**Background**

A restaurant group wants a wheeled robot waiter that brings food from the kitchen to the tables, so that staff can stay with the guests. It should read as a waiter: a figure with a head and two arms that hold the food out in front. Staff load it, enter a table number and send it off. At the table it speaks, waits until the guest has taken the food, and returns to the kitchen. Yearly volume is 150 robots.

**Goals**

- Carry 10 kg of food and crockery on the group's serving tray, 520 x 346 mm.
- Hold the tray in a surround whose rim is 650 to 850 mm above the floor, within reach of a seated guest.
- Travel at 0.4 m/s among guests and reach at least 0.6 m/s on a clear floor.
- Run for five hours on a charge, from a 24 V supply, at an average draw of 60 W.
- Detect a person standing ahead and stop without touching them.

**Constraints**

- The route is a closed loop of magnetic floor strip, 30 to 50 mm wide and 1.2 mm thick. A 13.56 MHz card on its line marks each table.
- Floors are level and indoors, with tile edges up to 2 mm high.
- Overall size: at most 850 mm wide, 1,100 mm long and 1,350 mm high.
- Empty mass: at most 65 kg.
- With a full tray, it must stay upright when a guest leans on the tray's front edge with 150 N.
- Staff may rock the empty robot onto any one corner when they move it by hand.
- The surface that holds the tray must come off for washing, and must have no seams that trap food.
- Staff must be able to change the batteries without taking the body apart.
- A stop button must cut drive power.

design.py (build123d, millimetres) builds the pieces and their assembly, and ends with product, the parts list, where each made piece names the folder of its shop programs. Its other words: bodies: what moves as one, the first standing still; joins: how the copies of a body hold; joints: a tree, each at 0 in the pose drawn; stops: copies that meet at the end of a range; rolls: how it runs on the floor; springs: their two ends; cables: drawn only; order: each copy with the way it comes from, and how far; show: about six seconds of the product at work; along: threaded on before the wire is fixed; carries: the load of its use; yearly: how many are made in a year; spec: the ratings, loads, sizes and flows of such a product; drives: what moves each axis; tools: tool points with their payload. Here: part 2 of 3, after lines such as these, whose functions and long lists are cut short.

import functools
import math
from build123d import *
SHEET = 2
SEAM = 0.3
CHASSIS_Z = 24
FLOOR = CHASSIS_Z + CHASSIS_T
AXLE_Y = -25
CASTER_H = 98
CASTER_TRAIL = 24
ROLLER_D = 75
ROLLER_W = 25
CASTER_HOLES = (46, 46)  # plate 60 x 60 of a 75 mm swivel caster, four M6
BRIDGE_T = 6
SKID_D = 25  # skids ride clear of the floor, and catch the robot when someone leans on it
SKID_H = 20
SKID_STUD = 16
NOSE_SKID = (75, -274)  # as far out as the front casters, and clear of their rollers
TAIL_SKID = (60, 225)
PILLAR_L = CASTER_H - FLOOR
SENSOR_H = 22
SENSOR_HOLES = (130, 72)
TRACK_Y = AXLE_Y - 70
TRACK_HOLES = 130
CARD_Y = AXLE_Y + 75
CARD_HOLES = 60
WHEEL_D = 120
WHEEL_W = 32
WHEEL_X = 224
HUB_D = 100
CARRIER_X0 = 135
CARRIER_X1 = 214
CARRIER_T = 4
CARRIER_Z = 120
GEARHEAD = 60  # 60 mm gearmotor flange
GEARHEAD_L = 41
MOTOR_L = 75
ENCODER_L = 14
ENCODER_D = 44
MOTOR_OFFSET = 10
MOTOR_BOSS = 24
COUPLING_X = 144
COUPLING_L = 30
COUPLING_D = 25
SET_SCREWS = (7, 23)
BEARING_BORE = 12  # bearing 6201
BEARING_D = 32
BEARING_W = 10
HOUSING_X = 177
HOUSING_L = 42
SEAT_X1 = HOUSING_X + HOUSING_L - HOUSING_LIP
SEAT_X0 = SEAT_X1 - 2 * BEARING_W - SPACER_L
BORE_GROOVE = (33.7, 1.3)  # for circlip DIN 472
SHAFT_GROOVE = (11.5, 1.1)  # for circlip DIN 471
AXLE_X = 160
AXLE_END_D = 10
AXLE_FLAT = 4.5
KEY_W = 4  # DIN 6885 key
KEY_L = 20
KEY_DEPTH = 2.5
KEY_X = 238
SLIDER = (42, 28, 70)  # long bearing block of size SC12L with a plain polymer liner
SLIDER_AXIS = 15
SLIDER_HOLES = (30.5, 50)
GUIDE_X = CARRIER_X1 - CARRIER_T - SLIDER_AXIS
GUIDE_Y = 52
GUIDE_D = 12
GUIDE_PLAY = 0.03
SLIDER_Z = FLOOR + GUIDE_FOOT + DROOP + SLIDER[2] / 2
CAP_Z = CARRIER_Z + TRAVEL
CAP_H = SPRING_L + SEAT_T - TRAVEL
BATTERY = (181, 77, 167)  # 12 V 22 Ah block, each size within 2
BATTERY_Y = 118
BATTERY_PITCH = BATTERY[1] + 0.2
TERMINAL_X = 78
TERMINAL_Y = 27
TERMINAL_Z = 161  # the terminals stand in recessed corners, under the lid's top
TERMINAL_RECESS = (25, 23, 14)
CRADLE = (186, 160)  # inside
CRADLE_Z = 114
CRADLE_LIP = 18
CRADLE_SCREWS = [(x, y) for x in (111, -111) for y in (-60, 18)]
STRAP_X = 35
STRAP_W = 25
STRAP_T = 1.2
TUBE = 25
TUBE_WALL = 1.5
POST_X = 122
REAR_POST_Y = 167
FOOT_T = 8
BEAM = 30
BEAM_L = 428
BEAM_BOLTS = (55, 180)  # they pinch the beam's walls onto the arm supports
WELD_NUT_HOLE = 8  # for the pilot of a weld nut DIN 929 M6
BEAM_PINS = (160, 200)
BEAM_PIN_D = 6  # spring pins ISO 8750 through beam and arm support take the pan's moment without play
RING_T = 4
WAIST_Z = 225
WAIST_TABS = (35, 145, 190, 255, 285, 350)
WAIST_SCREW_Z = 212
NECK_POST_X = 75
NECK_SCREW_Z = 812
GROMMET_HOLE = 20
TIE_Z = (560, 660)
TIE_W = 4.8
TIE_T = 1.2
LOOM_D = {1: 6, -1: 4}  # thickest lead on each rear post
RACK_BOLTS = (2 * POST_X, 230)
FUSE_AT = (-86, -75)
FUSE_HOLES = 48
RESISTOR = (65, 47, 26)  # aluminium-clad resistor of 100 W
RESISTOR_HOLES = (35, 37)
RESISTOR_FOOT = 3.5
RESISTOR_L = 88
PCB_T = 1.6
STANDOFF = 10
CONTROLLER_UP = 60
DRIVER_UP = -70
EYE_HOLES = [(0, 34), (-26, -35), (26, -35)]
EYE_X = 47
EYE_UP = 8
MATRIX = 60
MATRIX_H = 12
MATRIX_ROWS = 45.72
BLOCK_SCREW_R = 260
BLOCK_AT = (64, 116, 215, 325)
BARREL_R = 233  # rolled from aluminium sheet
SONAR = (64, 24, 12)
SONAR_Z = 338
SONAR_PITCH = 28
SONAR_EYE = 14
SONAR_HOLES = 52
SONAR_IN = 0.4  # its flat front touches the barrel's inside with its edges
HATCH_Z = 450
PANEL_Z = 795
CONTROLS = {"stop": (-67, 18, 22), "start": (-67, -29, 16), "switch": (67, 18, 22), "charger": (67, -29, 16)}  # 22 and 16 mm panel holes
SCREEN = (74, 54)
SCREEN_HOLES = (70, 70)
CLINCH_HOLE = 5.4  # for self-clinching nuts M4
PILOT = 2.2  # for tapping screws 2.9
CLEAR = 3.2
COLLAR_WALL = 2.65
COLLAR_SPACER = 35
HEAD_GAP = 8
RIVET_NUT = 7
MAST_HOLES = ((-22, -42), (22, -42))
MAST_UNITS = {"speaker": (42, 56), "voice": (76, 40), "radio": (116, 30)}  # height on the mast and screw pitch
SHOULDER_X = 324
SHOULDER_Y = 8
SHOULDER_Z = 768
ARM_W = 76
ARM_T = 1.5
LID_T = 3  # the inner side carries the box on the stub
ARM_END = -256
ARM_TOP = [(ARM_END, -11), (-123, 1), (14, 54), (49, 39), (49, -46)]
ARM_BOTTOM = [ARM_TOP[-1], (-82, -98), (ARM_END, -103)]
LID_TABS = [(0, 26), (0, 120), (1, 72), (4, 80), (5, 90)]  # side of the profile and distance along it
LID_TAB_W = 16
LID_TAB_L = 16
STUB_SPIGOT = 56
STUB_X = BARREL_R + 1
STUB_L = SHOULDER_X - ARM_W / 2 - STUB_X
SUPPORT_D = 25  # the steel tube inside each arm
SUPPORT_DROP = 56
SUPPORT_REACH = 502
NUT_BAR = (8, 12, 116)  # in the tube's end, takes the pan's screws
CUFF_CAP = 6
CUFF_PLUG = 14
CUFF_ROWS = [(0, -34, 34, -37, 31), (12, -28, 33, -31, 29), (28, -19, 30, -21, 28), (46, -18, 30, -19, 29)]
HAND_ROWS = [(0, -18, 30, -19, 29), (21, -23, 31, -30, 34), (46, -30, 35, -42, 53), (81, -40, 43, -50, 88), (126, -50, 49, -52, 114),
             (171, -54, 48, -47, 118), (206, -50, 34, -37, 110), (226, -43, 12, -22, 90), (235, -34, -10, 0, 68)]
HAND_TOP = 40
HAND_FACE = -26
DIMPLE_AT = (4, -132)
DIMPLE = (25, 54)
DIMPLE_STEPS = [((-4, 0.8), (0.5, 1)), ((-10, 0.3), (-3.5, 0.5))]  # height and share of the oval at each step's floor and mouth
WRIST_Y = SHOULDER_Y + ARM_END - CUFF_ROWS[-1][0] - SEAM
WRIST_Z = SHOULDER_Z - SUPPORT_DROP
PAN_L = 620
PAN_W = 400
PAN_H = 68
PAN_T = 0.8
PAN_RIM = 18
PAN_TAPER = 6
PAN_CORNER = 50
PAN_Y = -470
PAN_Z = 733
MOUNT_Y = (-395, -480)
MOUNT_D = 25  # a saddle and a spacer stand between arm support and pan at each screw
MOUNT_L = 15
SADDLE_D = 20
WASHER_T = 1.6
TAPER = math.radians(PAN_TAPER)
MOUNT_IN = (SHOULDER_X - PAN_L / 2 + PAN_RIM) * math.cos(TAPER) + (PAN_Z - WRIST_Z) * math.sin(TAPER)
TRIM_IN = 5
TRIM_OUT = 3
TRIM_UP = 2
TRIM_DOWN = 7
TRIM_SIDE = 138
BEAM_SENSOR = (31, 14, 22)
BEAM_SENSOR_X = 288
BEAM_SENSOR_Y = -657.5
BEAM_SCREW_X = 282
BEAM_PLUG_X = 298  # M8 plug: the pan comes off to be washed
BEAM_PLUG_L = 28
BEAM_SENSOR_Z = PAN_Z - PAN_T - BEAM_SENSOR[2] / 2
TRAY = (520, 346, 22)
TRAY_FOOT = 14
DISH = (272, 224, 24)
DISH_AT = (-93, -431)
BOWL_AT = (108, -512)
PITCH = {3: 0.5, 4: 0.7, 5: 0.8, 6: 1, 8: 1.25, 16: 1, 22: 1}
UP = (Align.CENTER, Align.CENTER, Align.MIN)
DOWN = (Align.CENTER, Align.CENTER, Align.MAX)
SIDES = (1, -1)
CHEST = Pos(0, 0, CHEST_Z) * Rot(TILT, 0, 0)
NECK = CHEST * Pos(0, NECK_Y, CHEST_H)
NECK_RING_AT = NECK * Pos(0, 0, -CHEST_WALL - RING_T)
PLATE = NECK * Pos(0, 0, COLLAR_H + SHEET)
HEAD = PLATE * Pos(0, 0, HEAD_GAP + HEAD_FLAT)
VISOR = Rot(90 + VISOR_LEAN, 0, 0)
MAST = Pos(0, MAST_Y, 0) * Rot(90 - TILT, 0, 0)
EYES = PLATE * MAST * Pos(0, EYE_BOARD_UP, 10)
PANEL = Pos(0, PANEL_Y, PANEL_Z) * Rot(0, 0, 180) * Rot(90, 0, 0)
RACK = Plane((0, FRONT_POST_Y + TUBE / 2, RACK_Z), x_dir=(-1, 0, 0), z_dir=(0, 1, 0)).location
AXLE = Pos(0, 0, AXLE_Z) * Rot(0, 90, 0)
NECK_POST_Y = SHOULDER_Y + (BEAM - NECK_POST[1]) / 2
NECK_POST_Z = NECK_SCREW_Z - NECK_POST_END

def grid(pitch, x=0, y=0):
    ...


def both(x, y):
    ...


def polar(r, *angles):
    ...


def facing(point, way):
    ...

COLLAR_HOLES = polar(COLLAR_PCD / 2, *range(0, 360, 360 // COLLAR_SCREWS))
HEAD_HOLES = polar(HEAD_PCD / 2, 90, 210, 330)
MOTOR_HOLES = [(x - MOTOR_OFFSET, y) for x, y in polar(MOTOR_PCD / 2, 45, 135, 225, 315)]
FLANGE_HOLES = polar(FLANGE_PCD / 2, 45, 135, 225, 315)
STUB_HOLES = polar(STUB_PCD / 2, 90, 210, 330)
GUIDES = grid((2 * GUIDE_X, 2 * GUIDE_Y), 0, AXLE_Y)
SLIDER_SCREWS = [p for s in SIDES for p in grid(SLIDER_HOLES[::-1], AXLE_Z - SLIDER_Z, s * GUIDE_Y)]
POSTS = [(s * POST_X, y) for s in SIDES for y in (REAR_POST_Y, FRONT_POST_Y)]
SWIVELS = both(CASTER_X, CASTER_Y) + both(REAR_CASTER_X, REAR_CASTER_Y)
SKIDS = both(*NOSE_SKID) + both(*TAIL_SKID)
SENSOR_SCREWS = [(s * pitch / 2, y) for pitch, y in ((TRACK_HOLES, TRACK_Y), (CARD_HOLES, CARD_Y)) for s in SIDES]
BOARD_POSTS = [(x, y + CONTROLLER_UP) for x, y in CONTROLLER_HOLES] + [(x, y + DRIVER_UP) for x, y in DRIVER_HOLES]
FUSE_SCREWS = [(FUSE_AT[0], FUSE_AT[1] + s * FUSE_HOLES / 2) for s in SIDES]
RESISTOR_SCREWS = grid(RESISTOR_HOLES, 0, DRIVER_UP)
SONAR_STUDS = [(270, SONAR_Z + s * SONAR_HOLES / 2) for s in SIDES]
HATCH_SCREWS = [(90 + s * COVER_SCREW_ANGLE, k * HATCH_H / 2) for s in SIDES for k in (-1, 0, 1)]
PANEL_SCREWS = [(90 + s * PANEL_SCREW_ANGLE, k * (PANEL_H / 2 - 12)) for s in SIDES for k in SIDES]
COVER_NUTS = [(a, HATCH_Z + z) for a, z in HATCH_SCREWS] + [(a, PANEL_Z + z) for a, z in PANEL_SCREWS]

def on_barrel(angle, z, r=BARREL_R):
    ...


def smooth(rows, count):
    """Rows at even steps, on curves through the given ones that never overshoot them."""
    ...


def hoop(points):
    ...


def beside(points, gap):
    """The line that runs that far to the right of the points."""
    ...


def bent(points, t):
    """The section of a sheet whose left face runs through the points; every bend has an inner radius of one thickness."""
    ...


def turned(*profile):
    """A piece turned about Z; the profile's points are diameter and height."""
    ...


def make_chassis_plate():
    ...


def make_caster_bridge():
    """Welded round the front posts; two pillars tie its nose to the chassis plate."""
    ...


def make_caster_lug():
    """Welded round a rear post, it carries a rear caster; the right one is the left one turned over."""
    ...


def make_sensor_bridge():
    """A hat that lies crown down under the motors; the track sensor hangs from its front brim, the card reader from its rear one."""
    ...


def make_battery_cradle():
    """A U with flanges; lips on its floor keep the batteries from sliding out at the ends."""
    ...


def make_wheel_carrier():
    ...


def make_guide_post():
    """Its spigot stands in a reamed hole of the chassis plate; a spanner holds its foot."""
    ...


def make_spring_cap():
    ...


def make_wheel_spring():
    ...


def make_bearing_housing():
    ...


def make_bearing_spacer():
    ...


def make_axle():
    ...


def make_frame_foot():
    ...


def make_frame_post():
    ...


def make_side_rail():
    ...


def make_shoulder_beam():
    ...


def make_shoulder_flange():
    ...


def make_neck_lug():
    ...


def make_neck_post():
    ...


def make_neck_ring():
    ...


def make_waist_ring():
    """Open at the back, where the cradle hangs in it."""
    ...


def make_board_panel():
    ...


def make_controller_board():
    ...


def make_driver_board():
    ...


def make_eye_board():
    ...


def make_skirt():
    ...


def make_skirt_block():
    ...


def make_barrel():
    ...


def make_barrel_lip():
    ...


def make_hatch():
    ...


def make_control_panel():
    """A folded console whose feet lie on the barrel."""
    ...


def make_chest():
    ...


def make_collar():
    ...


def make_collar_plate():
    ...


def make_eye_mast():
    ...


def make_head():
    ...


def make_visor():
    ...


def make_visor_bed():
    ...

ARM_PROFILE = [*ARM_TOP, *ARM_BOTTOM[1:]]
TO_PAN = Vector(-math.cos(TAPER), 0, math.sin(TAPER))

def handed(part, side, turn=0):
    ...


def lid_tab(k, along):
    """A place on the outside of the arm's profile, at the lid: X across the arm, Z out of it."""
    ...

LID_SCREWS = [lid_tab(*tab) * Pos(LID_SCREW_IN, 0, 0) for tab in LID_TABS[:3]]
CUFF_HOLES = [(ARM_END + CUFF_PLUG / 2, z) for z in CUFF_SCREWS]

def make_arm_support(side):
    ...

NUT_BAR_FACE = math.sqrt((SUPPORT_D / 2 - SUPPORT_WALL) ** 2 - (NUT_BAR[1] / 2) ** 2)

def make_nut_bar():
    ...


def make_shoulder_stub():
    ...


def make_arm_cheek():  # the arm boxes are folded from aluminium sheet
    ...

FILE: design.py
def make_arm_top(side):
    with BuildPart() as top:
        with BuildSketch(Plane.YZ.offset(-ARM_W / 2)):
            add(bent([*ARM_TOP[:-1], (ARM_TOP[-1][0], ARM_TOP[-1][1] + 1.5)], ARM_T))
        extrude(amount=ARM_W - ARM_T)
        with Locations(*LID_SCREWS):
            Hole(CLEAR / 2, ARM_T)
    return handed(top.part, side)


def make_arm_bottom():
    with BuildPart() as bottom:
        with BuildSketch(Plane.YZ):
            add(bent(ARM_BOTTOM, ARM_T))
        extrude(amount=(ARM_W - ARM_T) / 2, both=True)
    return bottom.part


def make_arm_lid(side):
    with BuildPart() as lid:
        with BuildSketch(Plane.YZ.offset(-ARM_W / 2)) as outline:
            Polygon(*[(max(p.X, ARM_END) if 0 < k < len(ARM_PROFILE) - 1 else ARM_END, p.Y)
                      for k, p in enumerate(beside(ARM_PROFILE, ARM_T + 0.3))], align=None)
            fillet(outline.vertices().filter_by(lambda v: v.X > ARM_END + 1), 2 * ARM_T)
            Circle(STUB_SPIGOT / 2 + 0.15, mode=Mode.SUBTRACT)
            with Locations(*STUB_HOLES):
                Circle(2.75, mode=Mode.SUBTRACT)
            with Locations(*CUFF_HOLES):
                Circle(CLEAR / 2, mode=Mode.SUBTRACT)
        extrude(amount=LID_T)
        for tab in LID_TABS:
            with Locations(lid_tab(*tab)):
                Box(4 * LID_T, LID_TAB_W + 2 * LID_T, ARM_T + 2.5 * LID_T, align=DOWN, mode=Mode.SUBTRACT)
            with BuildSketch(Plane(lid_tab(*tab) * Rot(90, 0, 0))):
                add(bent([(0, -ARM_T - 3 * LID_T), (0, -ARM_T), (LID_TAB_L, -ARM_T)], LID_T))
            extrude(amount=LID_TAB_W / 2, both=True)
        with Locations(*LID_SCREWS):
            Hole(PILOT / 2, ARM_T + LID_T)
    return handed(lid.part, side)


def limb(rows, count, fullest):
    """A smooth body along -Y through the rows; its sections grow fuller toward the tip."""
    hoops = []
    for y, x0, x1, z0, z1 in smooth(rows, count):
        power = 2 + (fullest - 2) * min(y / 80, 1)
        ring = [Vector(u, v) / (abs(u) ** power + abs(v) ** power) ** (1 / power) for u, v in polar(1, *range(180, 540, 15))]
        hoops.append(hoop([((x0 + x1 + (x1 - x0) * p.X) / 2, -y, (z0 + z1 + (z1 - z0) * p.Y) / 2) for p in ring]))
    return Solid.make_loft(hoops)


def make_cuff(side):
    top, bottom = ARM_TOP[0][1] + SUPPORT_DROP - ARM_T - 0.3, ARM_BOTTOM[-1][1] + SUPPORT_DROP + ARM_T + 0.6
    with BuildPart() as cuff:
        with BuildSketch(Plane.XZ.offset(SEAM)):
            with Locations(((LID_T - ARM_T) / 2, (top + bottom) / 2)):
                RectangleRounded(ARM_W - ARM_T - LID_T - 0.1, top - bottom, 2)
        extrude(amount=-CUFF_PLUG - SEAM)
        chamfer(cuff.faces().sort_by(Axis.Y)[-1].edges(), 0.5)
        with BuildSketch(Plane.XZ.offset(SEAM)):  # the cap that closes the arm's box
            with Locations((0, (ARM_TOP[0][1] + ARM_BOTTOM[-1][1]) / 2 + SUPPORT_DROP)):
                RectangleRounded(ARM_W, ARM_TOP[0][1] - ARM_BOTTOM[-1][1], 2)
        extrude(amount=CUFF_CAP)
        chamfer(cuff.faces().sort_by(Axis.Y)[0].edges(), 1)
        add(limb(CUFF_ROWS, 8, 2))
        with Locations(Rot(90, 0, 0)):
            Hole(SUPPORT_D / 2 + 0.2)
        with Locations(*[facing((s * ARM_W / 2, y - ARM_END, z + SUPPORT_DROP), (s, 0, 0)) for s in SIDES for y, z in CUFF_HOLES]):
            Hole(PILOT / 2 + 0.1, 13)
    return handed(cuff.part, side)


HAND_TURN = 90  # the hand's own X runs forward
HAND_CABLE_R = 8
HAND_CABLE = Vector(0, -SUPPORT_REACH + SHOULDER_Y - WRIST_Y - HAND_CABLE_R, 0)


def make_hand(side):
    with BuildPart() as hand:
        add(limb(HAND_ROWS, 20, 2.4))
        split(bisect_by=Plane.XY.offset(HAND_TOP), keep=Keep.BOTTOM)
        split(bisect_by=Plane.YZ.offset(HAND_FACE))
        with Locations((PAN_L / 2 - SHOULDER_X + 1.5, 0, PAN_Z - WRIST_Z - PAN_T / 2)):  # the pan's rim lies free in this slot
            Box(30, 600, 4, align=(Align.MAX, Align.CENTER, Align.CENTER), mode=Mode.SUBTRACT)
        for rows in DIMPLE_STEPS:
            for z, size in rows:
                with BuildSketch(Plane.XY.offset(HAND_TOP + z)):
                    with Locations(DIMPLE_AT):
                        Ellipse(DIMPLE[0] * size, DIMPLE[1] * size)
            loft(mode=Mode.SUBTRACT)
        with BuildSketch(Plane.XZ):  # eight-sided, so that the bore's roof prints without drooping onto the tube
            RegularPolygon(SUPPORT_D / 2 + 0.2, 8, major_radius=False, rotation=22.5)
        extrude(amount=HAND_CABLE_R + 1 - HAND_CABLE.Y, mode=Mode.SUBTRACT)
        with Locations(*[facing(Vector(0, y - WRIST_Y, 0) + TO_PAN * MOUNT_IN, TO_PAN) for y in MOUNT_Y]):
            CounterBoreHole(SADDLE_D / 2 + 0.2, MOUNT_D / 2 + 1, MOUNT_L, MOUNT_IN)
        with Locations(facing(HAND_CABLE, (-1, 0, 0))):
            Cylinder(HAND_CABLE_R, 40, align=UP, mode=Mode.SUBTRACT)
    return handed(hand.part, side, HAND_TURN)


# Pan

def pan_body(inset):
    """What the die encloses, or with the sheet's thickness as inset, the punch."""
    flat = inset - PAN_T
    side = inset / math.cos(TAPER) - flat * math.tan(TAPER)
    with BuildPart() as body:
        with BuildSketch(Plane.XY.offset(flat)):
            RectangleRounded(PAN_L - 2 * (PAN_RIM + side), PAN_W - 2 * (PAN_RIM + side), PAN_CORNER - side)
        extrude(amount=PAN_T - PAN_H, taper=PAN_TAPER)
        fillet(body.edges().group_by(Axis.Z)[0], 22 - inset)
        with Locations((0, 0, flat)):
            Box(PAN_L + 140, PAN_W + 140, 20, align=UP)
        fillet(body.edges().filter_by_position(Axis.Z, flat - 0.01,
                                               flat + 0.01).filter_by(lambda e: abs(e.center().X) < PAN_L / 2 and abs(e.center().Y) < PAN_W / 2), 3.5 + inset)
    return body.part


PAN_SCREWS = [(Vector(s * (SHOULDER_X + TO_PAN.X * MOUNT_IN), y - PAN_Y, WRIST_Z - PAN_Z + TO_PAN.Z * MOUNT_IN),
               Vector(s * TO_PAN.X, 0, TO_PAN.Z)) for s in SIDES for y in MOUNT_Y]
BEAM_SCREWS = [(s * BEAM_SCREW_X, BEAM_SENSOR_Y - PAN_Y) for s in SIDES]


def make_pan():
    with BuildPart() as pan:
        add(pan_body(0))
        add(pan_body(PAN_T), mode=Mode.SUBTRACT)
        with BuildSketch() as rim:
            Rectangle(PAN_L, PAN_W)
            fillet(rim.vertices().group_by(Axis.Y)[-1], 14)
            fillet(rim.vertices().group_by(Axis.Y)[0], 4)
        extrude(amount=2 * PAN_H, both=True, mode=Mode.INTERSECT)
        with Locations(*[facing(at + way * 3, way) for at, way in PAN_SCREWS]):
            Hole(3.3, 6)
        with Locations(*BEAM_SCREWS):
            Hole(1.7, 2 * PAN_T)
    return pan.part


TRIM_SECTION = [(-TRIM_IN, 0), (-TRIM_IN, TRIM_UP - 1), (1 - TRIM_IN, TRIM_UP), (TRIM_OUT - 1, TRIM_UP), (TRIM_OUT, TRIM_UP - 1),
                (TRIM_OUT, 1 - TRIM_DOWN), (TRIM_OUT - 1, -TRIM_DOWN), (-TRIM_IN, -TRIM_DOWN), (-TRIM_IN, -PAN_T), (0, -PAN_T), (0, 0)]


def trim(length, mitres):
    """Edge profile along Z, its back toward +X; mitres says which ends meet a corner."""
    with BuildPart() as strip:
        with BuildSketch(Plane.XY.offset(-TRIM_OUT * mitres[0])):
            Polygon(*TRIM_SECTION, align=None)
        extrude(amount=length + TRIM_OUT * sum(mitres))
        for z, way, mitred in zip((0, length), (1, -1), mitres):
            if mitred:
                split(bisect_by=Plane((0, 0, z), z_dir=(1, 0, way)))
    return strip.part


def make_front_trim():
    return trim(PAN_L, (1, 1))


def make_side_trim(side):
    return trim(TRIM_SIDE, (side < 0, side > 0))


# Bought units

def stack(*steps, bore=0):
    """A round part: diameter, from and to of each step."""
    with BuildPart() as part:
        for d, z0, z1 in steps:
            with Locations((0, 0, z0)):
                Cylinder(d / 2, z1 - z0, align=UP)
        if bore:
            Hole(bore / 2)
    return part.part


def module(size, holes, d, depth=6):
    """A cased unit that stands on Z = 0 and is screwed on from below."""
    with BuildPart() as unit:
        with BuildSketch():
            RectangleRounded(*size[:2], 2)
        extrude(amount=size[2])
        with Locations(*holes):
            Cylinder(d / 2, depth, align=UP, mode=Mode.SUBTRACT)
    return unit.part


def pair(pitch):
    return [(s * pitch / 2, 0) for s in SIDES]


def screw(kind, d, length):
    head, height = {"cap": ({4: 7, 5: 8.5, 6: 10, 8: 13}.get(d), d), "button": ({4: 7.6, 5: 9.5, 6: 10.5, 8: 14}.get(d), 0.55 * d),
                    "pan": (5.5, 2.4)}[kind]
    with BuildPart() as part:
        add(turned((0, -length), (d, -length), (d, 0), (head, 0), (head, height * (0.9 if kind == "cap" else 0.3)),
                   (head * (0.9 if kind == "cap" else 0.55), height), (0, height)))
        with BuildSketch(Plane.XY.offset(height)):
            RegularPolygon(0.34 * d, 6)
        extrude(amount=-height / 2, mode=Mode.SUBTRACT)
    return part.part


def bolt(d, length, flats, height):
    with BuildPart() as part:
        with BuildSketch():
            RegularPolygon(flats / 2, 6, major_radius=False)
        extrude(amount=height)
        Cylinder(d / 2, length, align=DOWN)
    return part.part


def nut(d, flats, height):
    with BuildPart() as part:
        with BuildSketch():
            RegularPolygon(flats / 2, 6, major_radius=False)
        extrude(amount=height)
        Hole(d / 2)
    return part.part


def make_weld_nut():
    with BuildPart() as part:
        add(nut(6, 11, 5))
        add(stack((WELD_NUT_HOLE - 0.1, -0.75, 0), bore=6.7))
    return part.part


def make_spring_pin():
    """As it sits in its hole, with a lead-in at each end."""
    with BuildPart() as pin:
        Cylinder(BEAM_PIN_D / 2, BEAM)
        chamfer(pin.edges().filter_by(GeomType.CIRCLE), 0.3)
        Hole(BEAM_PIN_D / 4)
    return pin.part


def circlip(inner, outer, t):
    with BuildPart() as clip:
        add(stack((outer, -t, 0), bore=inner))
        Box(outer, inner / 5, 3 * t, align=(Align.MIN, Align.CENTER, Align.CENTER), mode=Mode.SUBTRACT)
    return clip.part


def make_gearmotor():
    with BuildPart() as motor:
        with BuildSketch():
            with Locations((-MOTOR_OFFSET, 0)):
                RectangleRounded(GEARHEAD, GEARHEAD, 4)
        extrude(amount=-GEARHEAD_L)
        with Locations((-MOTOR_OFFSET, 0, -GEARHEAD_L)):
            add(stack((GEARHEAD - 1, -MOTOR_L, 0), (ENCODER_D, -MOTOR_L - ENCODER_L, -MOTOR_L)))
        Cylinder(MOTOR_BOSS / 2, CARRIER_T, align=UP)
        with Locations((0, 0, CARRIER_T)):
            Hole(AXLE_END_D / 2 + 0.03, 20)
        with Locations(*MOTOR_HOLES):
            Hole(2.25, GEARHEAD_L)
    return motor.part


def make_motor_shaft():
    with BuildPart() as shaft:
        add(stack((AXLE_END_D, -16, 23)))
        with Locations((AXLE_FLAT, 0, 8)):
            Box(2, AXLE_END_D, 20, align=(Align.MIN, Align.CENTER, Align.MIN), mode=Mode.SUBTRACT)
    return shaft.part


def make_coupling():
    with BuildPart() as coupling:
        add(stack((COUPLING_D, 0, 11), (COUPLING_D - 1, 11, COUPLING_L - 11), (COUPLING_D, COUPLING_L - 11, COUPLING_L), bore=AXLE_END_D))
        with Locations(*[facing((COUPLING_D / 2, 0, z), (1, 0, 0)) for z in SET_SCREWS]):
            Hole(2, COUPLING_D / 2)
    return coupling.part


def make_wheel_hub():
    with BuildPart() as hub:
        add(turned((BEARING_BORE, 0), (28, 0), (30, 12), (HUB_D - 12, 12), (HUB_D - 10, 0), (HUB_D, 0), (HUB_D, WHEEL_W),
                   (HUB_D - 10, WHEEL_W), (HUB_D - 12, 20), (30, 20), (28, WHEEL_W), (BEARING_BORE, WHEEL_W)))
        Box(7.8, KEY_W + 0.02, WHEEL_W, align=(Align.MIN, Align.CENTER, Align.MIN), mode=Mode.SUBTRACT)
        with PolarLocations(30, 5):
            Hole(9)
    return hub.part


def make_tyre():
    with BuildPart() as tyre:
        Cylinder(WHEEL_D / 2, WHEEL_W, align=UP)
        fillet(tyre.edges().filter_by(GeomType.CIRCLE), 5)
        Hole(HUB_D / 2)
    return tyre.part


def make_key():
    with BuildPart() as key:
        with BuildSketch(Plane.YZ):
            SlotOverall(KEY_L, KEY_W, rotation=90)
        extrude(amount=KEY_W)
    return key.part


def make_guide_block():
    """Its bore along Z, its tapped face toward +X."""
    with BuildPart() as block:
        with Locations((SLIDER_AXIS, 0)):
            Box(SLIDER[1], SLIDER[0], SLIDER[2], align=(Align.MAX, Align.CENTER, Align.CENTER))
        chamfer(block.edges().filter_by(Axis.Z).group_by(Axis.X)[0], 4)
        Hole(GUIDE_D / 2 + GUIDE_PLAY)
        with Locations(*[facing((SLIDER_AXIS, y, z), (1, 0, 0)) for y, z in grid(SLIDER_HOLES)]):
            Hole(2.5, 12)
    return block.part


def make_caster_plate():
    with BuildPart() as plate:
        with BuildSketch():
            RectangleRounded(CASTER_HOLES[0] + 14, CASTER_HOLES[1] + 14, 6)
        extrude(amount=-2.5)
        add(stack((46, -10, -2.5), (10, -15, -10)))
        with Locations(*grid(CASTER_HOLES)):
            Hole(3.3)
    return plate.part


def make_caster_fork():
    axle, inside = ROLLER_D / 2 - CASTER_H, ROLLER_W / 2 + 0.2
    with BuildPart() as fork:
        add(stack((46, -17, -10), bore=10.1))
        for x in (-inside - 2, inside):
            with BuildSketch(Plane.YZ.offset(x)):
                Polygon((-17, -12), (CASTER_TRAIL - 7, axle - 5), (CASTER_TRAIL + 9, axle), (17, -12), align=None)
                with Locations((CASTER_TRAIL, axle)):
                    Circle(9)
            extrude(amount=2)
        with Locations((0, CASTER_TRAIL, axle)):
            Cylinder(4, ROLLER_W + 8, rotation=(0, 90, 0))
    return fork.part


def make_caster_roller():
    with BuildPart() as roller:
        Cylinder(ROLLER_D / 2, ROLLER_W)
        fillet(roller.edges().filter_by(GeomType.CIRCLE), 6)
        Hole(4.05)
    return roller.part


def make_skid():
    return turned((0, -SKID_H), (SKID_D - 10, -SKID_H), (SKID_D, 5 - SKID_H), (SKID_D, 0), (8, 0), (8, SKID_STUD), (0, SKID_STUD))


def make_battery_strap():
    """Round the cradle and both batteries, with its buckle on top."""
    foot, top, height = CRADLE[1] / 2 + SHEET, (BATTERY_PITCH + BATTERY[1]) / 2, SHEET + BATTERY[2]
    side = [(foot, 0), (foot, CRADLE_LIP), (top, height)]
    with BuildPart() as strap:
        with BuildSketch(Plane.YZ) as loop:
            Polygon(*side, *[(-y, z) for y, z in side[::-1]], align=None)
            fillet(loop.vertices().group_by(Axis.Y)[0], 2 * SHEET)
            inside = loop.sketch_local
            offset(amount=STRAP_T)
            add(inside, mode=Mode.SUBTRACT)
        extrude(amount=STRAP_W / 2, both=True)
        with Locations((0, BATTERY_PITCH / 2, height)):
            Box(STRAP_W + 6, 40, 12, align=UP)
    return strap.part


def make_battery():
    with BuildPart() as battery:
        with BuildSketch():
            RectangleRounded(*BATTERY[:2], 4)
        extrude(amount=BATTERY[2])
        with Locations(*[(s * TERMINAL_X, TERMINAL_Y, BATTERY[2]) for s in SIDES]):
            Box(*TERMINAL_RECESS, align=DOWN, mode=Mode.SUBTRACT)
        with Locations(*[(s * TERMINAL_X, TERMINAL_Y, TERMINAL_Z) for s in SIDES]):
            Cylinder(6, TERMINAL_RECESS[2], align=DOWN)
    return battery.part


def make_saddle():
    with BuildPart() as saddle:
        add(stack((SADDLE_D, 0, MOUNT_IN - MOUNT_L), bore=6.6))
        Cylinder(SUPPORT_D / 2, 2 * SADDLE_D, rotation=(90, 0, 0), mode=Mode.SUBTRACT)
    return saddle.part


def make_cable_tie(side):
    """Round a rear post and the leads that lie on its inner face."""
    with BuildPart() as tie:
        with BuildSketch():
            with Locations((-side * LOOM_D[side] / 2, 0)):
                RectangleRounded(TUBE + LOOM_D[side] + 2 * TIE_T, TUBE + 2 * TIE_T, 2 * TUBE_WALL + TIE_T)
                RectangleRounded(TUBE + LOOM_D[side], TUBE, 2 * TUBE_WALL, mode=Mode.SUBTRACT)
        extrude(amount=TIE_W / 2, both=True)
        with Locations((0, -TUBE / 2, 0)):
            Box(7, 6, 8, align=(Align.CENTER, Align.MAX, Align.CENTER))
    return tie.part


def make_sonar():
    """Its front on Z = 0; the transducers, in rubber sleeves, end flush with the barrel."""
    with BuildPart() as sonar:
        with BuildSketch():
            RectangleRounded(*SONAR[:2], 2)
        extrude(amount=-SONAR[2])
        with Locations(*pair(SONAR_PITCH)):
            Cylinder(SONAR_EYE / 2 - 0.15, SONAR_IN + SHEET - 0.1, align=UP)
        with Locations(*pair(SONAR_HOLES)):
            Hole(1.7)
    return sonar.part


def make_beam_sensor():
    """About its middle, with a tapped hole right through, and its M8 socket at the back."""
    with BuildPart() as sensor:
        with BuildSketch():
            RectangleRounded(*BEAM_SENSOR[:2], 2)
        extrude(amount=BEAM_SENSOR[2] / 2, both=True)
        with Locations((BEAM_SCREW_X - BEAM_SENSOR_X, 0)):
            Hole(1.5)
        with Locations(facing((BEAM_PLUG_X - BEAM_SENSOR_X, BEAM_SENSOR[1] / 2, 0), (0, 1, 0))):
            Cylinder(4, 7, align=UP)
    return sensor.part


def make_display():
    with BuildPart() as display:
        add(module((88, 80, 16), grid(SCREEN_HOLES), 3))
        Box(SCREEN[0] - 2, SCREEN[1] - 2, SHEET - 0.5, align=DOWN)
    return display.part


def make_main_switch():
    with BuildPart() as switch:
        add(stack((20, -45, -16), (22, -16, 0), (29, 0, 4), (20, 4, 9)))
        Box(5, 22, 22, align=UP)
    return switch.part


def make_brake_resistor():
    with BuildPart() as resistor:
        Box(*RESISTOR[:2], RESISTOR_FOOT, align=UP)
        Box(RESISTOR[0], RESISTOR[2], RESISTOR[2], align=UP)
        with Locations((0, 0, RESISTOR[2] / 2)):
            Cylinder(2.5, RESISTOR_L, rotation=(0, 90, 0))
        with Locations(*grid(RESISTOR_HOLES)):
            Hole(2.2)
    return resistor.part


def make_eye_matrix():
    with BuildPart() as matrix:
        with Locations((0, 0, MATRIX_H)):
            Box(MATRIX, MATRIX, 8, align=DOWN)
            with GridLocations(7.62, 7.62, 8, 8):
                Hole(2.5, 0.3)
        with GridLocations(0, MATRIX_ROWS, 1, 2):
            Box(20.4, 2.5, MATRIX_H - 8, align=UP)
    return matrix.part


def make_collar_spacer():
    with BuildPart() as spacer:
        add(nut(4, 7, COLLAR_SPACER))
        add(stack((4, -10, COLLAR_SPACER - 10)))
    return spacer.part


def make_serving_tray():
    with BuildPart() as tray:
        with BuildSketch(Plane.XY.offset(TRAY[2])) as outline:
            Rectangle(*TRAY[:2])
            chamfer(outline.vertices(), 48)
        extrude(amount=-TRAY[2], taper=40)
        offset(amount=-2.5, openings=tray.faces().sort_by(Axis.Z)[-1])
        with BuildSketch():
            RectangleRounded(TRAY[0] - 100, TRAY[1] - 70, 30)
            offset(amount=-3, mode=Mode.SUBTRACT)
        extrude(amount=-TRAY_FOOT)
    return tray.part


def make_dish():
    with BuildPart() as dish:
        with BuildSketch(Plane.XY.offset(DISH[2])):
            RectangleRounded(*DISH[:2], 28)
        extrude(amount=-DISH[2], taper=20)
        for corners in ([(-126, 102), (-6, 102), (-6, 22), (-30, 4), (-126, 4)], [(-126, -4), (-30, -4), (52, -102), (-126, -102)],
                        [(2, 102), (126, 102), (126, -102), (64, -102), (-22, 0), (2, 18)]):
            with BuildSketch(Plane.XY.offset(DISH[2])) as well:
                Polygon(*corners, align=None)
                fillet(well.vertices(), 12)
            extrude(amount=4 - DISH[2], taper=20, mode=Mode.SUBTRACT)
    return dish.part


def make_bowl():
    with BuildPart() as bowl:
        with BuildSketch(Plane.XZ):
            with BuildLine():
                Polyline((0, 0), (40, 0), (41, 6))
                Spline((41, 6), (60, 28), (68, 60), (70, 92))
                Polyline((70, 92), (73, 92), (73, 96))
                Spline((73, 96), (45, 110), (9, 116))
                Polyline((9, 116), (14, 128), (11, 132), (0, 132), (0, 0))
            make_face()
        revolve(axis=Axis.Z)
        add(turned((0, 8), (76, 9), (112, 30), (128, 60), (132, 93), (86, 106), (0, 111)), mode=Mode.SUBTRACT)
    return bowl.part


DRIVES = [Pos(0, AXLE_Y) * Rot(0, 0, turn) for turn in (0, 180)]
AXLES = [drive * AXLE for drive in DRIVES]
CASTERS = [Pos(x, y, CASTER_H) for x, y in SWIVELS]
SHOULDERS = {s: Pos(s * SHOULDER_X, SHOULDER_Y, SHOULDER_Z) for s in SIDES}
PAN = Pos(0, PAN_Y, PAN_Z)
FLIP = Rot(180, 0, 0)
CRADLE_AT = Pos(0, BATTERY_Y, CRADLE_Z)
BATTERIES = [CRADLE_AT * Rot(0, 0, turn) * Pos(0, BATTERY_PITCH / 2, SHEET) for turn in (180, 0)]
CONTROLLER_AT, DRIVER_AT = (RACK * Pos(0, up, STANDOFF) for up in (CONTROLLER_UP, DRIVER_UP))
RESISTOR_AT = RACK * Pos(0, DRIVER_UP) * FLIP
SONAR_AT = on_barrel(270, SONAR_Z, BARREL_R - SHEET - SONAR_IN)
NECK_SCREWS = [facing((x, y + RING_T, NECK_SCREW_Z), (0, 1, 0)) for x, y in both(NECK_POST_X, SHOULDER_Y + BEAM / 2)]
PAN_FLOOR = PAN_Z - PAN_H + PAN_T
TRAY_FLOOR = PAN_FLOOR + TRAY_FOOT


def on_axles(x, part):
    return [axle * Pos(0, 0, x) * part for axle in AXLES]


def spread(part, places, z, turn=Location(), frame=Location()):
    return [frame * Pos(x, y, z) * turn * part for x, y in places]


def control(name, z=SHEET):
    return PANEL * Pos(-CONTROLS[name][0], CONTROLS[name][1], z)


def on_mast(name, back):
    return PLATE * MAST * Pos(0, MAST_UNITS[name][0], -SHEET * back) * (FLIP if back else Location())


def on_support(y, side):
    """A place on the axis of that arm's tube: Y along it, Z toward the pan."""
    way = Vector(side * TO_PAN.X, 0, TO_PAN.Z)
    return Plane((side * SHOULDER_X, y, WRIST_Z), x_dir=Vector(0, 1, 0).cross(way), z_dir=way).location


def on_shoulder(x, side):
    """A place on the shoulders' axis: Y up, Z outward."""
    return Plane((side * x, SHOULDER_Y, SHOULDER_Z), x_dir=(0, side, 0), z_dir=(side, 0, 0)).location


def mirrored(place, side):
    """The place of a screw on that arm."""
    plane = Plane(place)
    return SHOULDERS[side] * facing((side * plane.origin.X, plane.origin.Y, plane.origin.Z),
                                    (side * plane.z_dir.X, plane.z_dir.Y, plane.z_dir.Z))


if __name__ == "__main__":
    m3x6, short_tapper, long_tapper = (screw("pan", *size) for size in ((3, 6), (2.9, 6.5), (2.9, 9.5)))

    m4x6, m4x8, m4x10 = (screw("button", 4, length) for length in (6, 8, 10))
    m4x12, m5x8, m5x12, m5x35, m6x10, m6x35, m8x12, m8x16 = (screw("button", *size) for size in (
        (4, 12), (5, 8), (5, 12), (5, 35), (6, 10), (6, 35), (8, 12), (8, 16)))
    m4x45, m5x75, m6x40 = (screw("cap", *size) for size in ((4, 45), (5, 75), (6, 40)))
    washer8, big_washer = stack((16, 0, WASHER_T), bore=8.4), stack((18, 0, WASHER_T), bore=6.4)
    clinch = stack((CLINCH_HOLE, -0.9, 0), (7.9, 0, 2), bore=4)
    lock3, lock4, lock5, lock8, weld_nut = nut(3, 5.5, 4), nut(4, 7, 5), nut(5, 8, 6.2), nut(8, 13, 9.2), make_weld_nut()
    set_screw, insert, stud = stack((4, -8, 0)), stack((6, -8, 0), bore=5), stack((3, 0, 20))
    big_nut, small_nut = stack((28, -5, 0), bore=22), stack((21, -4, 0), bore=16)
    inner_ring, outer_ring = stack((18.4, 0, BEARING_W), bore=BEARING_BORE), stack((BEARING_D, 0, BEARING_W), bore=19)
    grommet = turned((16, -2), (24, -2), (24, 0), (GROMMET_HOLE, 0), (GROMMET_HOLE, SHEET), (24, SHEET), (24, SHEET + 2), (16, SHEET + 2))
    pan_spacer, beam_plug = stack((MOUNT_D, -MOUNT_L, 0), bore=6.6), turned((8, 0), (10, 0), (10, 20), (5, BEAM_PLUG_L), (0, BEAM_PLUG_L), (0, 7), (8, 7))
    saddle, nut_bar, left_tie, right_tie = make_saddle(), make_nut_bar(), make_cable_tie(1), make_cable_tie(-1)
    beam_sensor, slider, strap = make_beam_sensor(), make_guide_block(), make_battery_strap()
    caster_lug, caster_plate, fork, roller = make_caster_lug(), make_caster_plate(), make_caster_fork(), make_caster_roller()
    battery, key, matrix = make_battery(), make_key(), make_eye_matrix()
    carrier, rail, flange, lug = make_wheel_carrier(), make_side_rail(), make_shoulder_flange(), make_neck_lug()
    block, stub, cheek, arm_bottom = make_skirt_block(), make_shoulder_stub(), make_arm_cheek(), make_arm_bottom()
    assembly = Compound(children=[
        Pos(0, 0, CHASSIS_Z) * make_chassis_plate(),  # Chassis plate-1
        *spread(make_skid(), SKIDS, CHASSIS_Z),  # Skid
        *spread(lock8, both(*TAIL_SKID), FLOOR),  # Skid nut
        *spread(nut(8, 13, PILLAR_L), both(*NOSE_SKID), FLOOR),  # Nose pillar
        Pos(0, 0, CASTER_H) * make_caster_bridge(),  # Caster bridge-1
        *spread(m8x16, both(*NOSE_SKID), CASTER_H + BRIDGE_T),  # Bridge screw
        *[Pos(s * POST_X, REAR_POST_Y, CASTER_H + BRIDGE_T / 2) * Rot(0, 90 - 90 * s, 0) * caster_lug for s in SIDES],  # Caster lug
        *[at * caster_plate for at in CASTERS],  # Caster plate
        *[at * fork for at in CASTERS],  # Caster fork
        *[at * Pos(0, CASTER_TRAIL, ROLLER_D / 2 - CASTER_H) * Rot(0, 90, 0) * roller for at in CASTERS],  # Caster roller
        *[one for at in CASTERS for one in spread(m6x10, grid(CASTER_HOLES), -2.5, FLIP, at)],  # Caster screw
        Pos(0, AXLE_Y, CHASSIS_Z + SENSOR_H + SHEET) * Rot(0, 180, 0) * make_sensor_bridge(),  # Sensor bridge-1
        Pos(0, TRACK_Y, CHASSIS_Z + SENSOR_H) * FLIP * module((160, 28, SENSOR_H), pair(TRACK_HOLES), 4, 8),  # Track sensor-1
        Pos(0, CARD_Y, CHASSIS_Z + SENSOR_H) * FLIP * module((80, 44, SENSOR_H), pair(CARD_HOLES), 4, 8),  # Card reader-1
        *spread(m4x8, SENSOR_SCREWS, CHASSIS_Z + SENSOR_H + SHEET),  # Sensor screw
        *spread(m4x6, grid(SENSOR_HOLES, 0, AXLE_Y), FLOOR + SHEET),  # Sensor bridge screw
        *spread(make_guide_post(), GUIDES, FLOOR),  # Guide post
        *spread(washer8, GUIDES, CHASSIS_Z, FLIP),  # Guide washer
        *spread(m8x16, GUIDES, CHASSIS_Z - WASHER_T, FLIP),  # Guide screw
        *[drive * Pos(GUIDE_X, s * GUIDE_Y, SLIDER_Z) * slider for drive, way in zip(DRIVES, SIDES) for s in (way, -way)],  # Guide block
        *[one for axle in AXLES for one in spread(m5x12, SLIDER_SCREWS, CARRIER_X1, frame=axle)],  # Block screw
        *spread(make_wheel_spring(), GUIDES, CARRIER_Z),  # Wheel spring
        *spread(make_spring_cap(), GUIDES, CAP_Z),  # Spring cap
        *spread(m6x40, GUIDES, CAP_Z + CAP_H),  # Cap screw
        *[drive * Pos(GUIDE_X, 0, CARRIER_Z) * carrier for drive in DRIVES],  # Wheel carrier
        *on_axles(CARRIER_X0, make_gearmotor()),  # Gearmotor
        *on_axles(CARRIER_X0, make_motor_shaft()),  # Motor shaft
        *[one for axle in AXLES for one in spread(m4x45, MOTOR_HOLES, CARRIER_X0 - GEARHEAD_L, FLIP, axle)],  # Motor screw
        *on_axles(COUPLING_X, make_coupling()),  # Coupling
        *[axle * facing((AXLE_FLAT + 8, 0, COUPLING_X + z), (1, 0, 0)) * set_screw for axle in AXLES for z in SET_SCREWS],  # Set screw
        *on_axles(HOUSING_X, make_bearing_housing()),  # Bearing housing
        *[one for axle in AXLES for one in spread(m4x10, FLANGE_HOLES, HOUSING_X + HOUSING_L, frame=axle)],  # Housing screw
        *[axle * Pos(0, 0, x) * outer_ring for axle in AXLES for x in (SEAT_X1 - BEARING_W, SEAT_X0)],  # Outer ring
        *[axle * Pos(0, 0, x) * inner_ring for axle in AXLES for x in (SEAT_X1 - BEARING_W, SEAT_X0)],  # Inner ring
        *on_axles(SEAT_X0 + BEARING_W, make_bearing_spacer()),  # Bearing spacer
        *on_axles(SEAT_X0, circlip(29, BORE_GROOVE[0], 1.2)),  # Bore circlip
        *on_axles(AXLE_X, make_axle()),  # Axle
        *on_axles(SEAT_X0, circlip(SHAFT_GROOVE[0], 15.5, 1)),  # Axle circlip
        *[axle * Pos(BEARING_BORE / 2 - KEY_DEPTH, 0, KEY_X) * key for axle in AXLES],  # Key
        *on_axles(WHEEL_X, make_wheel_hub()),  # Wheel hub
        *on_axles(WHEEL_X, make_tyre()),  # Tyre
        *on_axles(WHEEL_X + WHEEL_W, stack((20, 0, 1.5), bore=5.3)),  # Wheel washer
        *on_axles(WHEEL_X + WHEEL_W + 1.5, screw("button", 5, 10)),  # Wheel screw
        CRADLE_AT * make_battery_cradle(),  # Battery cradle-1
        *spread(m5x8, CRADLE_SCREWS, WAIST_Z + RING_T + SHEET - CRADLE_Z, frame=CRADLE_AT),  # Cradle screw
        *[at * battery for at in BATTERIES],  # Battery
        *spread(strap, both(STRAP_X, 0), 0, frame=CRADLE_AT),  # Battery strap
        *spread(make_frame_foot(), POSTS, FLOOR),  # Frame foot
        *spread(make_frame_post(), POSTS, FLOOR + FOOT_T),  # Frame post
        *spread(m8x12, POSTS, CHASSIS_Z, FLIP),  # Frame screw
        Pos(0, 0, WAIST_Z) * make_waist_ring(),  # Waist ring-1
        *[Pos(s * POST_X, REAR_POST_Y + TUBE / 2, SHOULDER_Z - (BEAM + TUBE) / 2) * Rot(90, 0, 0) * rail for s in SIDES],  # Side rail
        Pos(-BEAM_L / 2, SHOULDER_Y, SHOULDER_Z) * Rot(0, 90, 0) * make_shoulder_beam(),  # Shoulder beam-1
        *[on_shoulder(BEAM_L / 2, s) * flange for s in SIDES],  # Shoulder flange
        *spread(lug, both(NECK_POST_X, SHOULDER_Y + BEAM / 2 + RING_T), SHOULDER_Z - BEAM / 2, Rot(90, 0, 0)),  # Neck lug
        *spread(make_neck_post(), both(NECK_POST_X, NECK_POST_Y), NECK_POST_Z),  # Neck post
        NECK_RING_AT * make_neck_ring(),  # Neck ring-1
        *[at * washer8 for at in NECK_SCREWS],  # Neck washer
        *[at * Pos(0, 0, WASHER_T) * m8x16 for at in NECK_SCREWS],  # Neck screw
        *[Pos(POST_X, REAR_POST_Y, z) * left_tie for z in TIE_Z],  # Left cable tie
        *[Pos(-POST_X, REAR_POST_Y, z) * right_tie for z in TIE_Z],  # Right cable tie
        Pos(0, SHOULDER_Y, SHOULDER_Z - BEAM / 2) * grommet,  # Grommet-1
        PLATE * Pos(0, 0, -SHEET) * grommet,  # Grommet-2
        RACK * make_board_panel(),  # Board panel-1
        *spread(m5x35, grid(RACK_BOLTS), SHEET, frame=RACK),  # Post screw
        *spread(lock5, grid(RACK_BOLTS), -TUBE, FLIP, RACK),  # Post nut
        *spread(stack((4.2, 0, STANDOFF), bore=3), BOARD_POSTS, 0, frame=RACK),  # Board standoff
        CONTROLLER_AT * make_controller_board(),  # Controller board-1
        DRIVER_AT * make_driver_board(),  # Driver board-1
        *spread(m3x6, BOARD_POSTS, STANDOFF + PCB_T, frame=RACK),  # Board screw
        RESISTOR_AT * make_brake_resistor(),  # Brake resistor-1
        *spread(m4x12, RESISTOR_SCREWS, SHEET, frame=RACK),  # Resistor screw
        *spread(lock4, RESISTOR_SCREWS, -RESISTOR_FOOT, FLIP, RACK),  # Resistor nut
        RACK * Pos(*FUSE_AT, SHEET) * Rot(0, 0, 90) * module((62, 20, 24), pair(FUSE_HOLES), 3),  # Fuse holder-1
        *spread(m3x6, FUSE_SCREWS, 0, FLIP, RACK),  # Fuse screw
        make_barrel(),  # Barrel-1
        make_barrel_lip(),  # Barrel lip-1
        *[on_barrel(a, z) * FLIP * stud for a, z in SONAR_STUDS],  # Sonar stud
        SONAR_AT * make_sonar(),  # Sonar-1
        *spread(lock3, pair(SONAR_HOLES), -SONAR[2], FLIP, SONAR_AT),  # Sonar nut
        *[on_barrel(a, WAIST_SCREW_Z) * m4x8 for a in WAIST_TABS],  # Barrel screw
        *[on_barrel(a, z, BARREL_R - SHEET) * FLIP * clinch for a, z in COVER_NUTS],  # Cover nut
        make_skirt(),  # Skirt-1
        *[Rot(0, 0, a) * Pos(BLOCK_SCREW_R, 0, FLOOR) * block for a in BLOCK_AT],  # Skirt block
        *spread(insert, polar(BLOCK_SCREW_R, *BLOCK_AT), FLOOR, FLIP),  # Block insert
        *spread(bolt(5, 12, 8, 3.5), polar(BLOCK_SCREW_R, *BLOCK_AT), CHASSIS_Z, FLIP),  # Skirt screw
        Pos(0, 0, HATCH_Z) * make_hatch(),  # Hatch-1
        *[on_barrel(a, HATCH_Z + z, BARREL_R + SHEET) * m4x6 for a, z in HATCH_SCREWS],  # Hatch screw
        PANEL * make_control_panel(),  # Control panel-1
        *[on_barrel(a, PANEL_Z + z, BARREL_R + SHEET) * m4x6 for a, z in PANEL_SCREWS],  # Panel screw
        PANEL * FLIP * make_display(),  # Display-1
        *spread(m3x6, grid(SCREEN_HOLES), SHEET, frame=PANEL),  # Display screw
        control("stop") * turned((0, -45), (20, -45), (20, -16), (22, -16), (22, 0), (29, 0), (29, 8), (18, 8), (18, 18), (38, 18), (38, 24), (30, 29), (0, 31)),  # Stop button-1
        control("switch") * make_main_switch(),  # Main switch-1
        control("start") * stack((14, -30, -14), (16, -14, 0), (19, 0, 2), (13, 2, 4)),  # Start button-1
        control("charger") * turned((0, -22), (14, -22), (14, -14), (16, -14), (16, 0), (19, 0), (19, 7), (13, 7), (13, 0), (0, 0)),  # Charge socket-1
        *[control(name, 0) * big_nut for name in ("stop", "switch")],  # Large panel nut
        *[control(name, 0) * small_nut for name in ("start", "charger")],  # Small panel nut
        CHEST * make_chest(),  # Chest-1
        NECK * FLIP * make_collar(),  # Collar-1
        *spread(make_collar_spacer(), COLLAR_HOLES, COLLAR_WALL, frame=NECK),  # Collar spacer
        PLATE * make_collar_plate(),  # Collar plate-1
        *spread(m4x8, COLLAR_HOLES, 0, frame=PLATE),  # Collar screw
        PLATE * make_eye_mast(),  # Eye mast-1
        *spread(m4x12, MAST_HOLES, -SHEET, FLIP, PLATE),  # Mast screw
        *spread(lock4, MAST_HOLES, SHEET, frame=PLATE),  # Mast nut
        on_mast("speaker", 0) * module((70, 30, 16), pair(MAST_UNITS["speaker"][1]), 3),  # Speaker-1
        on_mast("voice", 1) * module((52, 36, 12), pair(MAST_UNITS["voice"][1]), 3),  # Voice module-1
        on_mast("radio", 1) * module((40, 26, 10), pair(MAST_UNITS["radio"][1]), 3),  # Radio-1
        *[one for name in MAST_UNITS for one in spread(m3x6, pair(MAST_UNITS[name][1]), -SHEET, FLIP, on_mast(name, name != "speaker"))],  # Module screw
        *spread(stack((4.2, 0, 12), bore=3), EYE_HOLES, -12, frame=EYES),  # Eye standoff
        EYES * make_eye_board(),  # Eye board-1
        *spread(m3x6, EYE_HOLES, PCB_T, frame=EYES),  # Eye screw
        *[EYES * Pos(s * EYE_X, EYE_UP, PCB_T) * matrix for s in SIDES],  # Eye matrix
        HEAD * make_head(),  # Head-1
        HEAD * make_visor_bed(),  # Visor bed-1
        HEAD * VISOR * make_visor(),  # Visor-1
        *spread(stack((12, 0, HEAD_GAP), (RIVET_NUT, HEAD_GAP, HEAD_GAP + 9), bore=5), HEAD_HOLES, 0, frame=PLATE),  # Head nut
        *spread(m5x12, HEAD_HOLES, -SHEET, FLIP, PLATE),  # Head screw
        *[on_shoulder(STUB_X, s) * stub for s in SIDES],  # Shoulder stub
        *[one for s in SIDES for one in spread(m5x75, STUB_HOLES, STUB_L + LID_T, frame=on_shoulder(STUB_X, s))],  # Stub screw
        SHOULDERS[1] * make_arm_support(1),  # Left arm support-1
        SHOULDERS[-1] * make_arm_support(-1),  # Right arm support-1
        *[on_support(SHOULDER_Y - SUPPORT_REACH, s) * Pos(0, 0, NUT_BAR_FACE - NUT_BAR[0] / 2) * Rot(-90, 0, -90) * nut_bar for s in SIDES],  # Nut bar
        *spread(make_spring_pin(), [(s * x, SHOULDER_Y) for s in SIDES for x in BEAM_PINS], SHOULDER_Z),  # Shoulder pin
        *spread(m6x40, [(s * x, SHOULDER_Y) for s in SIDES for x in BEAM_BOLTS], SHOULDER_Z + BEAM / 2),  # Shoulder bolt
        *spread(weld_nut, [(s * x, SHOULDER_Y) for s in SIDES for x in BEAM_BOLTS], SHOULDER_Z - BEAM / 2, FLIP),  # Shoulder nut
        *[SHOULDERS[s] * Plane.YZ.offset(s * (ARM_W - ARM_T) / 2).location * cheek for s in SIDES],  # Arm cheek
        *[SHOULDERS[s] * Pos(-s * ARM_T / 2, 0, 0) * arm_bottom for s in SIDES],  # Arm bottom
        SHOULDERS[1] * make_arm_top(1),  # Left arm top-1
        SHOULDERS[-1] * make_arm_top(-1),  # Right arm top-1
        SHOULDERS[1] * make_arm_lid(1),  # Left arm lid-1
        SHOULDERS[-1] * make_arm_lid(-1),  # Right arm lid-1
        *[mirrored(at, s) * short_tapper for s in SIDES for at in LID_SCREWS],  # Lid screw
        SHOULDERS[1] * Pos(0, ARM_END, -SUPPORT_DROP) * make_cuff(1),  # Left cuff-1
        SHOULDERS[-1] * Pos(0, ARM_END, -SUPPORT_DROP) * make_cuff(-1),  # Right cuff-1
        *[SHOULDERS[s] * facing((way * ARM_W / 2, y, z), (way, 0, 0)) * long_tapper for way in SIDES for s in SIDES for y, z in CUFF_HOLES],  # Cuff screw
        Pos(SHOULDER_X, WRIST_Y, WRIST_Z) * Rot(0, 0, -HAND_TURN) * make_hand(1),  # Left hand-1
        Pos(-SHOULDER_X, WRIST_Y, WRIST_Z) * Rot(0, 0, -HAND_TURN) * make_hand(-1),  # Right hand-1
        *[on_support(y, s) * saddle for s in SIDES for y in MOUNT_Y],  # Saddle
        *[PAN * facing(at, way) * pan_spacer for at, way in PAN_SCREWS],  # Pan spacer
        PAN * make_pan(),  # Pan-1
        *[PAN * facing(at + way * PAN_T, way) * big_washer for at, way in PAN_SCREWS],  # Pan washer
        *[PAN * facing(at + way * (PAN_T + WASHER_T), way) * m6x35 for at, way in PAN_SCREWS],  # Pan screw
        PAN * Plane((PAN_L / 2, -PAN_W / 2, 0), x_dir=(0, -1, 0), z_dir=(-1, 0, 0)).location * make_front_trim(),  # Front trim-1
        PAN * Plane((PAN_L / 2, TRIM_SIDE - PAN_W / 2, 0), x_dir=(1, 0, 0), z_dir=(0, -1, 0)).location * make_side_trim(1),  # Left trim-1
        PAN * Plane((-PAN_L / 2, -PAN_W / 2, 0), x_dir=(-1, 0, 0), z_dir=(0, 1, 0)).location * make_side_trim(-1),  # Right trim-1
        *[Pos(s * BEAM_SENSOR_X, BEAM_SENSOR_Y, BEAM_SENSOR_Z) * Rot(0, 90 - 90 * s, 0) * beam_sensor for s in SIDES],  # Beam sensor
        *[facing((s * BEAM_PLUG_X, BEAM_SENSOR_Y + BEAM_SENSOR[1] / 2, BEAM_SENSOR_Z), (0, 1, 0)) * beam_plug for s in SIDES],  # Beam plug
        *spread(m3x6, BEAM_SCREWS, 0, frame=PAN),  # Beam sensor screw
        Pos(0, PAN_Y, TRAY_FLOOR) * make_serving_tray(),  # Serving tray-1
        Pos(*DISH_AT, TRAY_FLOOR + 2.5) * make_dish(),  # Dish-1
        Pos(*BOWL_AT, TRAY_FLOOR + 2.5) * make_bowl(),  # Bowl-1
    ])


# The product

SILVER, WINE, FRAME_BLACK, ZINC, BLACK = "#c4c9d4 paint", "#6e1428 paint", "black paint", "zinc steel", "black plastic"
STEEL, SHEET_ALU, BAR_ALU = "mild steel S235", "aluminium 5052-H32", "aluminium 6061-T6"
MADE = [
    (STEEL, FRAME_BLACK, ["Chassis plate", "Caster bridge", "Caster lug", "Frame foot", "Frame post", "Waist ring", "Side rail",
                          "Shoulder beam", "Shoulder flange", "Neck lug", "Neck post", "Neck ring"]),
    (STEEL, ZINC, ["Wheel carrier", "Left arm support", "Right arm support", "Nut bar"]),
    ("steel C45", "blackened steel", ["Guide post", "Axle"]),
    ("spring steel", "steel", ["Wheel spring"]),
    (BAR_ALU, "aluminium", ["Spring cap", "Bearing housing", "Bearing spacer"]),
    (BAR_ALU, SILVER, ["Shoulder stub"]),
    (SHEET_ALU, "aluminium", ["Sensor bridge", "Battery cradle", "Board panel", "Eye mast"]),
    (SHEET_ALU, SILVER, ["Barrel", "Barrel lip", "Hatch", "Control panel", "Collar plate", "Arm cheek", "Arm bottom", "Left arm top",
                         "Right arm top", "Left arm lid", "Right arm lid"]),
    ("FR4", "green plastic", ["Controller board", "Driver board"]),
    ("FR4", BLACK, ["Eye board"]),
    ("ABS", WINE, ["Skirt"]),
    ("PETG", BLACK, ["Skirt block"]),
    ("ABS", SILVER, ["Chest", "Collar"]),
    ("PETG", SILVER, ["Left cuff", "Right cuff", "Left hand", "Right hand"]),
    ("PA6", SILVER, ["Head"]),
    ("acrylic", "#7a0c18 plastic", ["Visor"]),  # clear red, so that the eyes shine through
    ("stainless steel 304", "stainless steel", ["Pan"]),
    ("PVC", BLACK, ["Front trim", "Left trim", "Right trim"]),
]
# The screws of the drive units, guide posts, casters, frame feet, stubs and collar spacers go in with medium threadlocker.
STANDARD = {
    "ISO7045 M3x6": ["Board screw", "Fuse screw", "Module screw", "Eye screw", "Beam sensor screw", "Display screw"],
    "ISO7380 M4x6": ["Sensor bridge screw", "Hatch screw", "Panel screw"],
    "ISO7380 M4x8": ["Sensor screw", "Barrel screw", "Collar screw"],
    "ISO7380 M4x10": ["Housing screw"], "ISO7380 M4x12": ["Mast screw", "Resistor screw"],
    "ISO7380 M5x8": ["Cradle screw"], "ISO7380 M5x10": ["Wheel screw"], "ISO7380 M5x12": ["Head screw", "Block screw"],
    "ISO7380 M5x35": ["Post screw"], "ISO7380 M6x10": ["Caster screw"], "ISO7380 M6x35": ["Pan screw"],
    "ISO7380 M8x12": ["Frame screw"], "ISO7380 M8x16": ["Guide screw", "Bridge screw", "Neck screw"],
    "ISO4017 M5x12": ["Skirt screw"],  # a flat spanner reaches these under the standing robot
    "ISO4762 M4x45": ["Motor screw"], "ISO4762 M5x75": ["Stub screw"], "ISO4762 M6x40": ["Cap screw", "Shoulder bolt"],
    "ISO4026 M4x8": ["Set screw"],
    "TAPPING 2.9x6.5": ["Lid screw"], "TAPPING 2.9x9.5": ["Cuff screw"],
    "ISO10511 M3": ["Sonar nut"], "ISO10511 M4": ["Mast nut", "Resistor nut"], "ISO7040 M5": ["Post nut"], "ISO7040 M8": ["Skid nut"],
    "ISO7089 M8": ["Guide washer", "Neck washer"],
    "CLINCH M4": ["Cover nut"], "STUD M3x20": ["Sonar stud"],
    "INSERT M5x8": ["Block insert"], "STANDOFF M3x10": ["Board standoff"], "STANDOFF M3x12": ["Eye standoff"],
    "BEARING 6201": ["Outer ring", "Inner ring"],  # 6201-2RS, sealed on both sides
}
IN_VIEW = ["Collar screw", "Pan screw", "Lid screw", "Cuff screw", "Hatch screw", "Panel screw", "Sonar stud"]


def threads(d, places, z0, z1, male=False):
    return [{"male": male, "d": d, "pitch": PITCH[d], "from": [x, y, z0], "to": [x, y, z1]} for x, y in places]


def bought(name, material, finish, grams, tapped=(), **more):
    return {"bought": name, "material": material, "finish": finish, "grams": grams, **({"threads": tapped} if tapped else {}), **more}


CENTRE = [(0, 0)]
MOTOR = "DC gear motor 24 V 40 W, 25:1, 120 rpm, with Hall encoder"
CASTER, WHEEL = "swivel caster 75 mm, 75 kg, plate 60 x 60", "drive wheel 120 x 32, rubber tread, bore 12 with keyway"
UNITS = {
    "Gearmotor": bought(MOTOR, "aluminium", "dark grey paint", 1350),
    "Motor shaft": bought(MOTOR, "steel", "steel", 24),
    "Coupling": bought("jaw coupling 25 x 30, 5 N m, bores 10", "aluminium", "aluminium", 32,
                       [{"male": False, "d": 4, "pitch": PITCH[4], "from": [COUPLING_D / 2, 0, z], "to": [5, 0, z]} for z in SET_SCREWS]),
    "Guide block": bought("linear bearing block SC12L, plain polymer liner, for shaft 12", "aluminium", "aluminium", 180,
                          [{"male": False, "d": 5, "pitch": PITCH[5], "from": [SLIDER_AXIS, y, z], "to": [SLIDER_AXIS - 12, y, z]}
                           for y, z in grid(SLIDER_HOLES)]),
    "Bore circlip": bought("circlip DIN 472 32 x 1.2", "spring steel", "blackened steel", 2, flexible=True),
    "Axle circlip": bought("circlip DIN 471 12 x 1", "spring steel", "blackened steel", 0.5, flexible=True),
    "Key": bought("parallel key DIN 6885 A 4 x 4 x 20", "steel", "steel", 2.4),
    "Wheel hub": bought(WHEEL, "aluminium", "aluminium", 270),
    "Tyre": bought(WHEEL, "rubber", "black rubber", 125),
    "Wheel washer": bought("large washer 5.3 x 20 x 1.5", "steel", ZINC, 3.4),
    "Caster plate": bought(CASTER, "steel", ZINC, 110),
    "Caster fork": bought(CASTER, "steel", ZINC, 130),
    "Caster roller": bought(CASTER, "polyurethane", "grey plastic", 100),
    "Skid": bought("nylon glide 25 x 20 with stud M8 x 16", "PA6", BLACK, 18, threads(8, CENTRE, 0, SKID_STUD, True)),
    "Nose pillar": bought("hexagon spacer M8 x 70, female", "steel", ZINC, 55, threads(8, CENTRE, 0, 20) + threads(8, CENTRE, PILLAR_L, PILLAR_L - 20)),
    "Shoulder nut": bought("weld nut DIN 929 M6", "steel", FRAME_BLACK, 3, threads(6, CENTRE, 0, 5)),
    "Shoulder pin": bought("coiled spring pin ISO 8750 6 x 30", "spring steel", "blackened steel", 4.5),
    "Battery": bought("sealed lead-acid battery 12 V 22 Ah", "ABS", BLACK, 6500),
    "Battery strap": bought("webbing strap 25 x 800 with cam buckle", "fabric", BLACK, 45, flexible=True),
    "Fuse holder": bought("blade fuse holder with 15 A fuse", "PA6", BLACK, 30, threads(3, pair(FUSE_HOLES), 0, 6)),
    "Brake resistor": bought("aluminium-clad resistor 4.7 ohm, rated 100 W", "aluminium", "aluminium", 115),
    "Track sensor": bought("magnetic guide sensor, 16 points, 24 V 1 W", "aluminium", "black paint", 180,
                           threads(4, pair(TRACK_HOLES), 0, 8)),
    "Card reader": bought("RFID reader 13.56 MHz, 5 V 0.4 W", "ABS", BLACK, 60, threads(4, pair(CARD_HOLES), 0, 8)),
    "Sonar": bought("ultrasonic distance sensor 5 V 0.1 W", "ABS", BLACK, 20),
    "Beam sensor": bought("infrared obstacle sensor, range 0.8 m, 5 V 0.1 W, sealed, M8 socket", "ABS", BLACK, 14,
                          threads(3, [(BEAM_SCREW_X - BEAM_SENSOR_X, 0)], -BEAM_SENSOR[2] / 2, BEAM_SENSOR[2] / 2)
                          + [{"male": True, "d": 8, "pitch": 1, "from": [BEAM_PLUG_X - BEAM_SENSOR_X, BEAM_SENSOR[1] / 2, 0],
                              "to": [BEAM_PLUG_X - BEAM_SENSOR_X, BEAM_SENSOR[1] / 2 + 7, 0]}]),
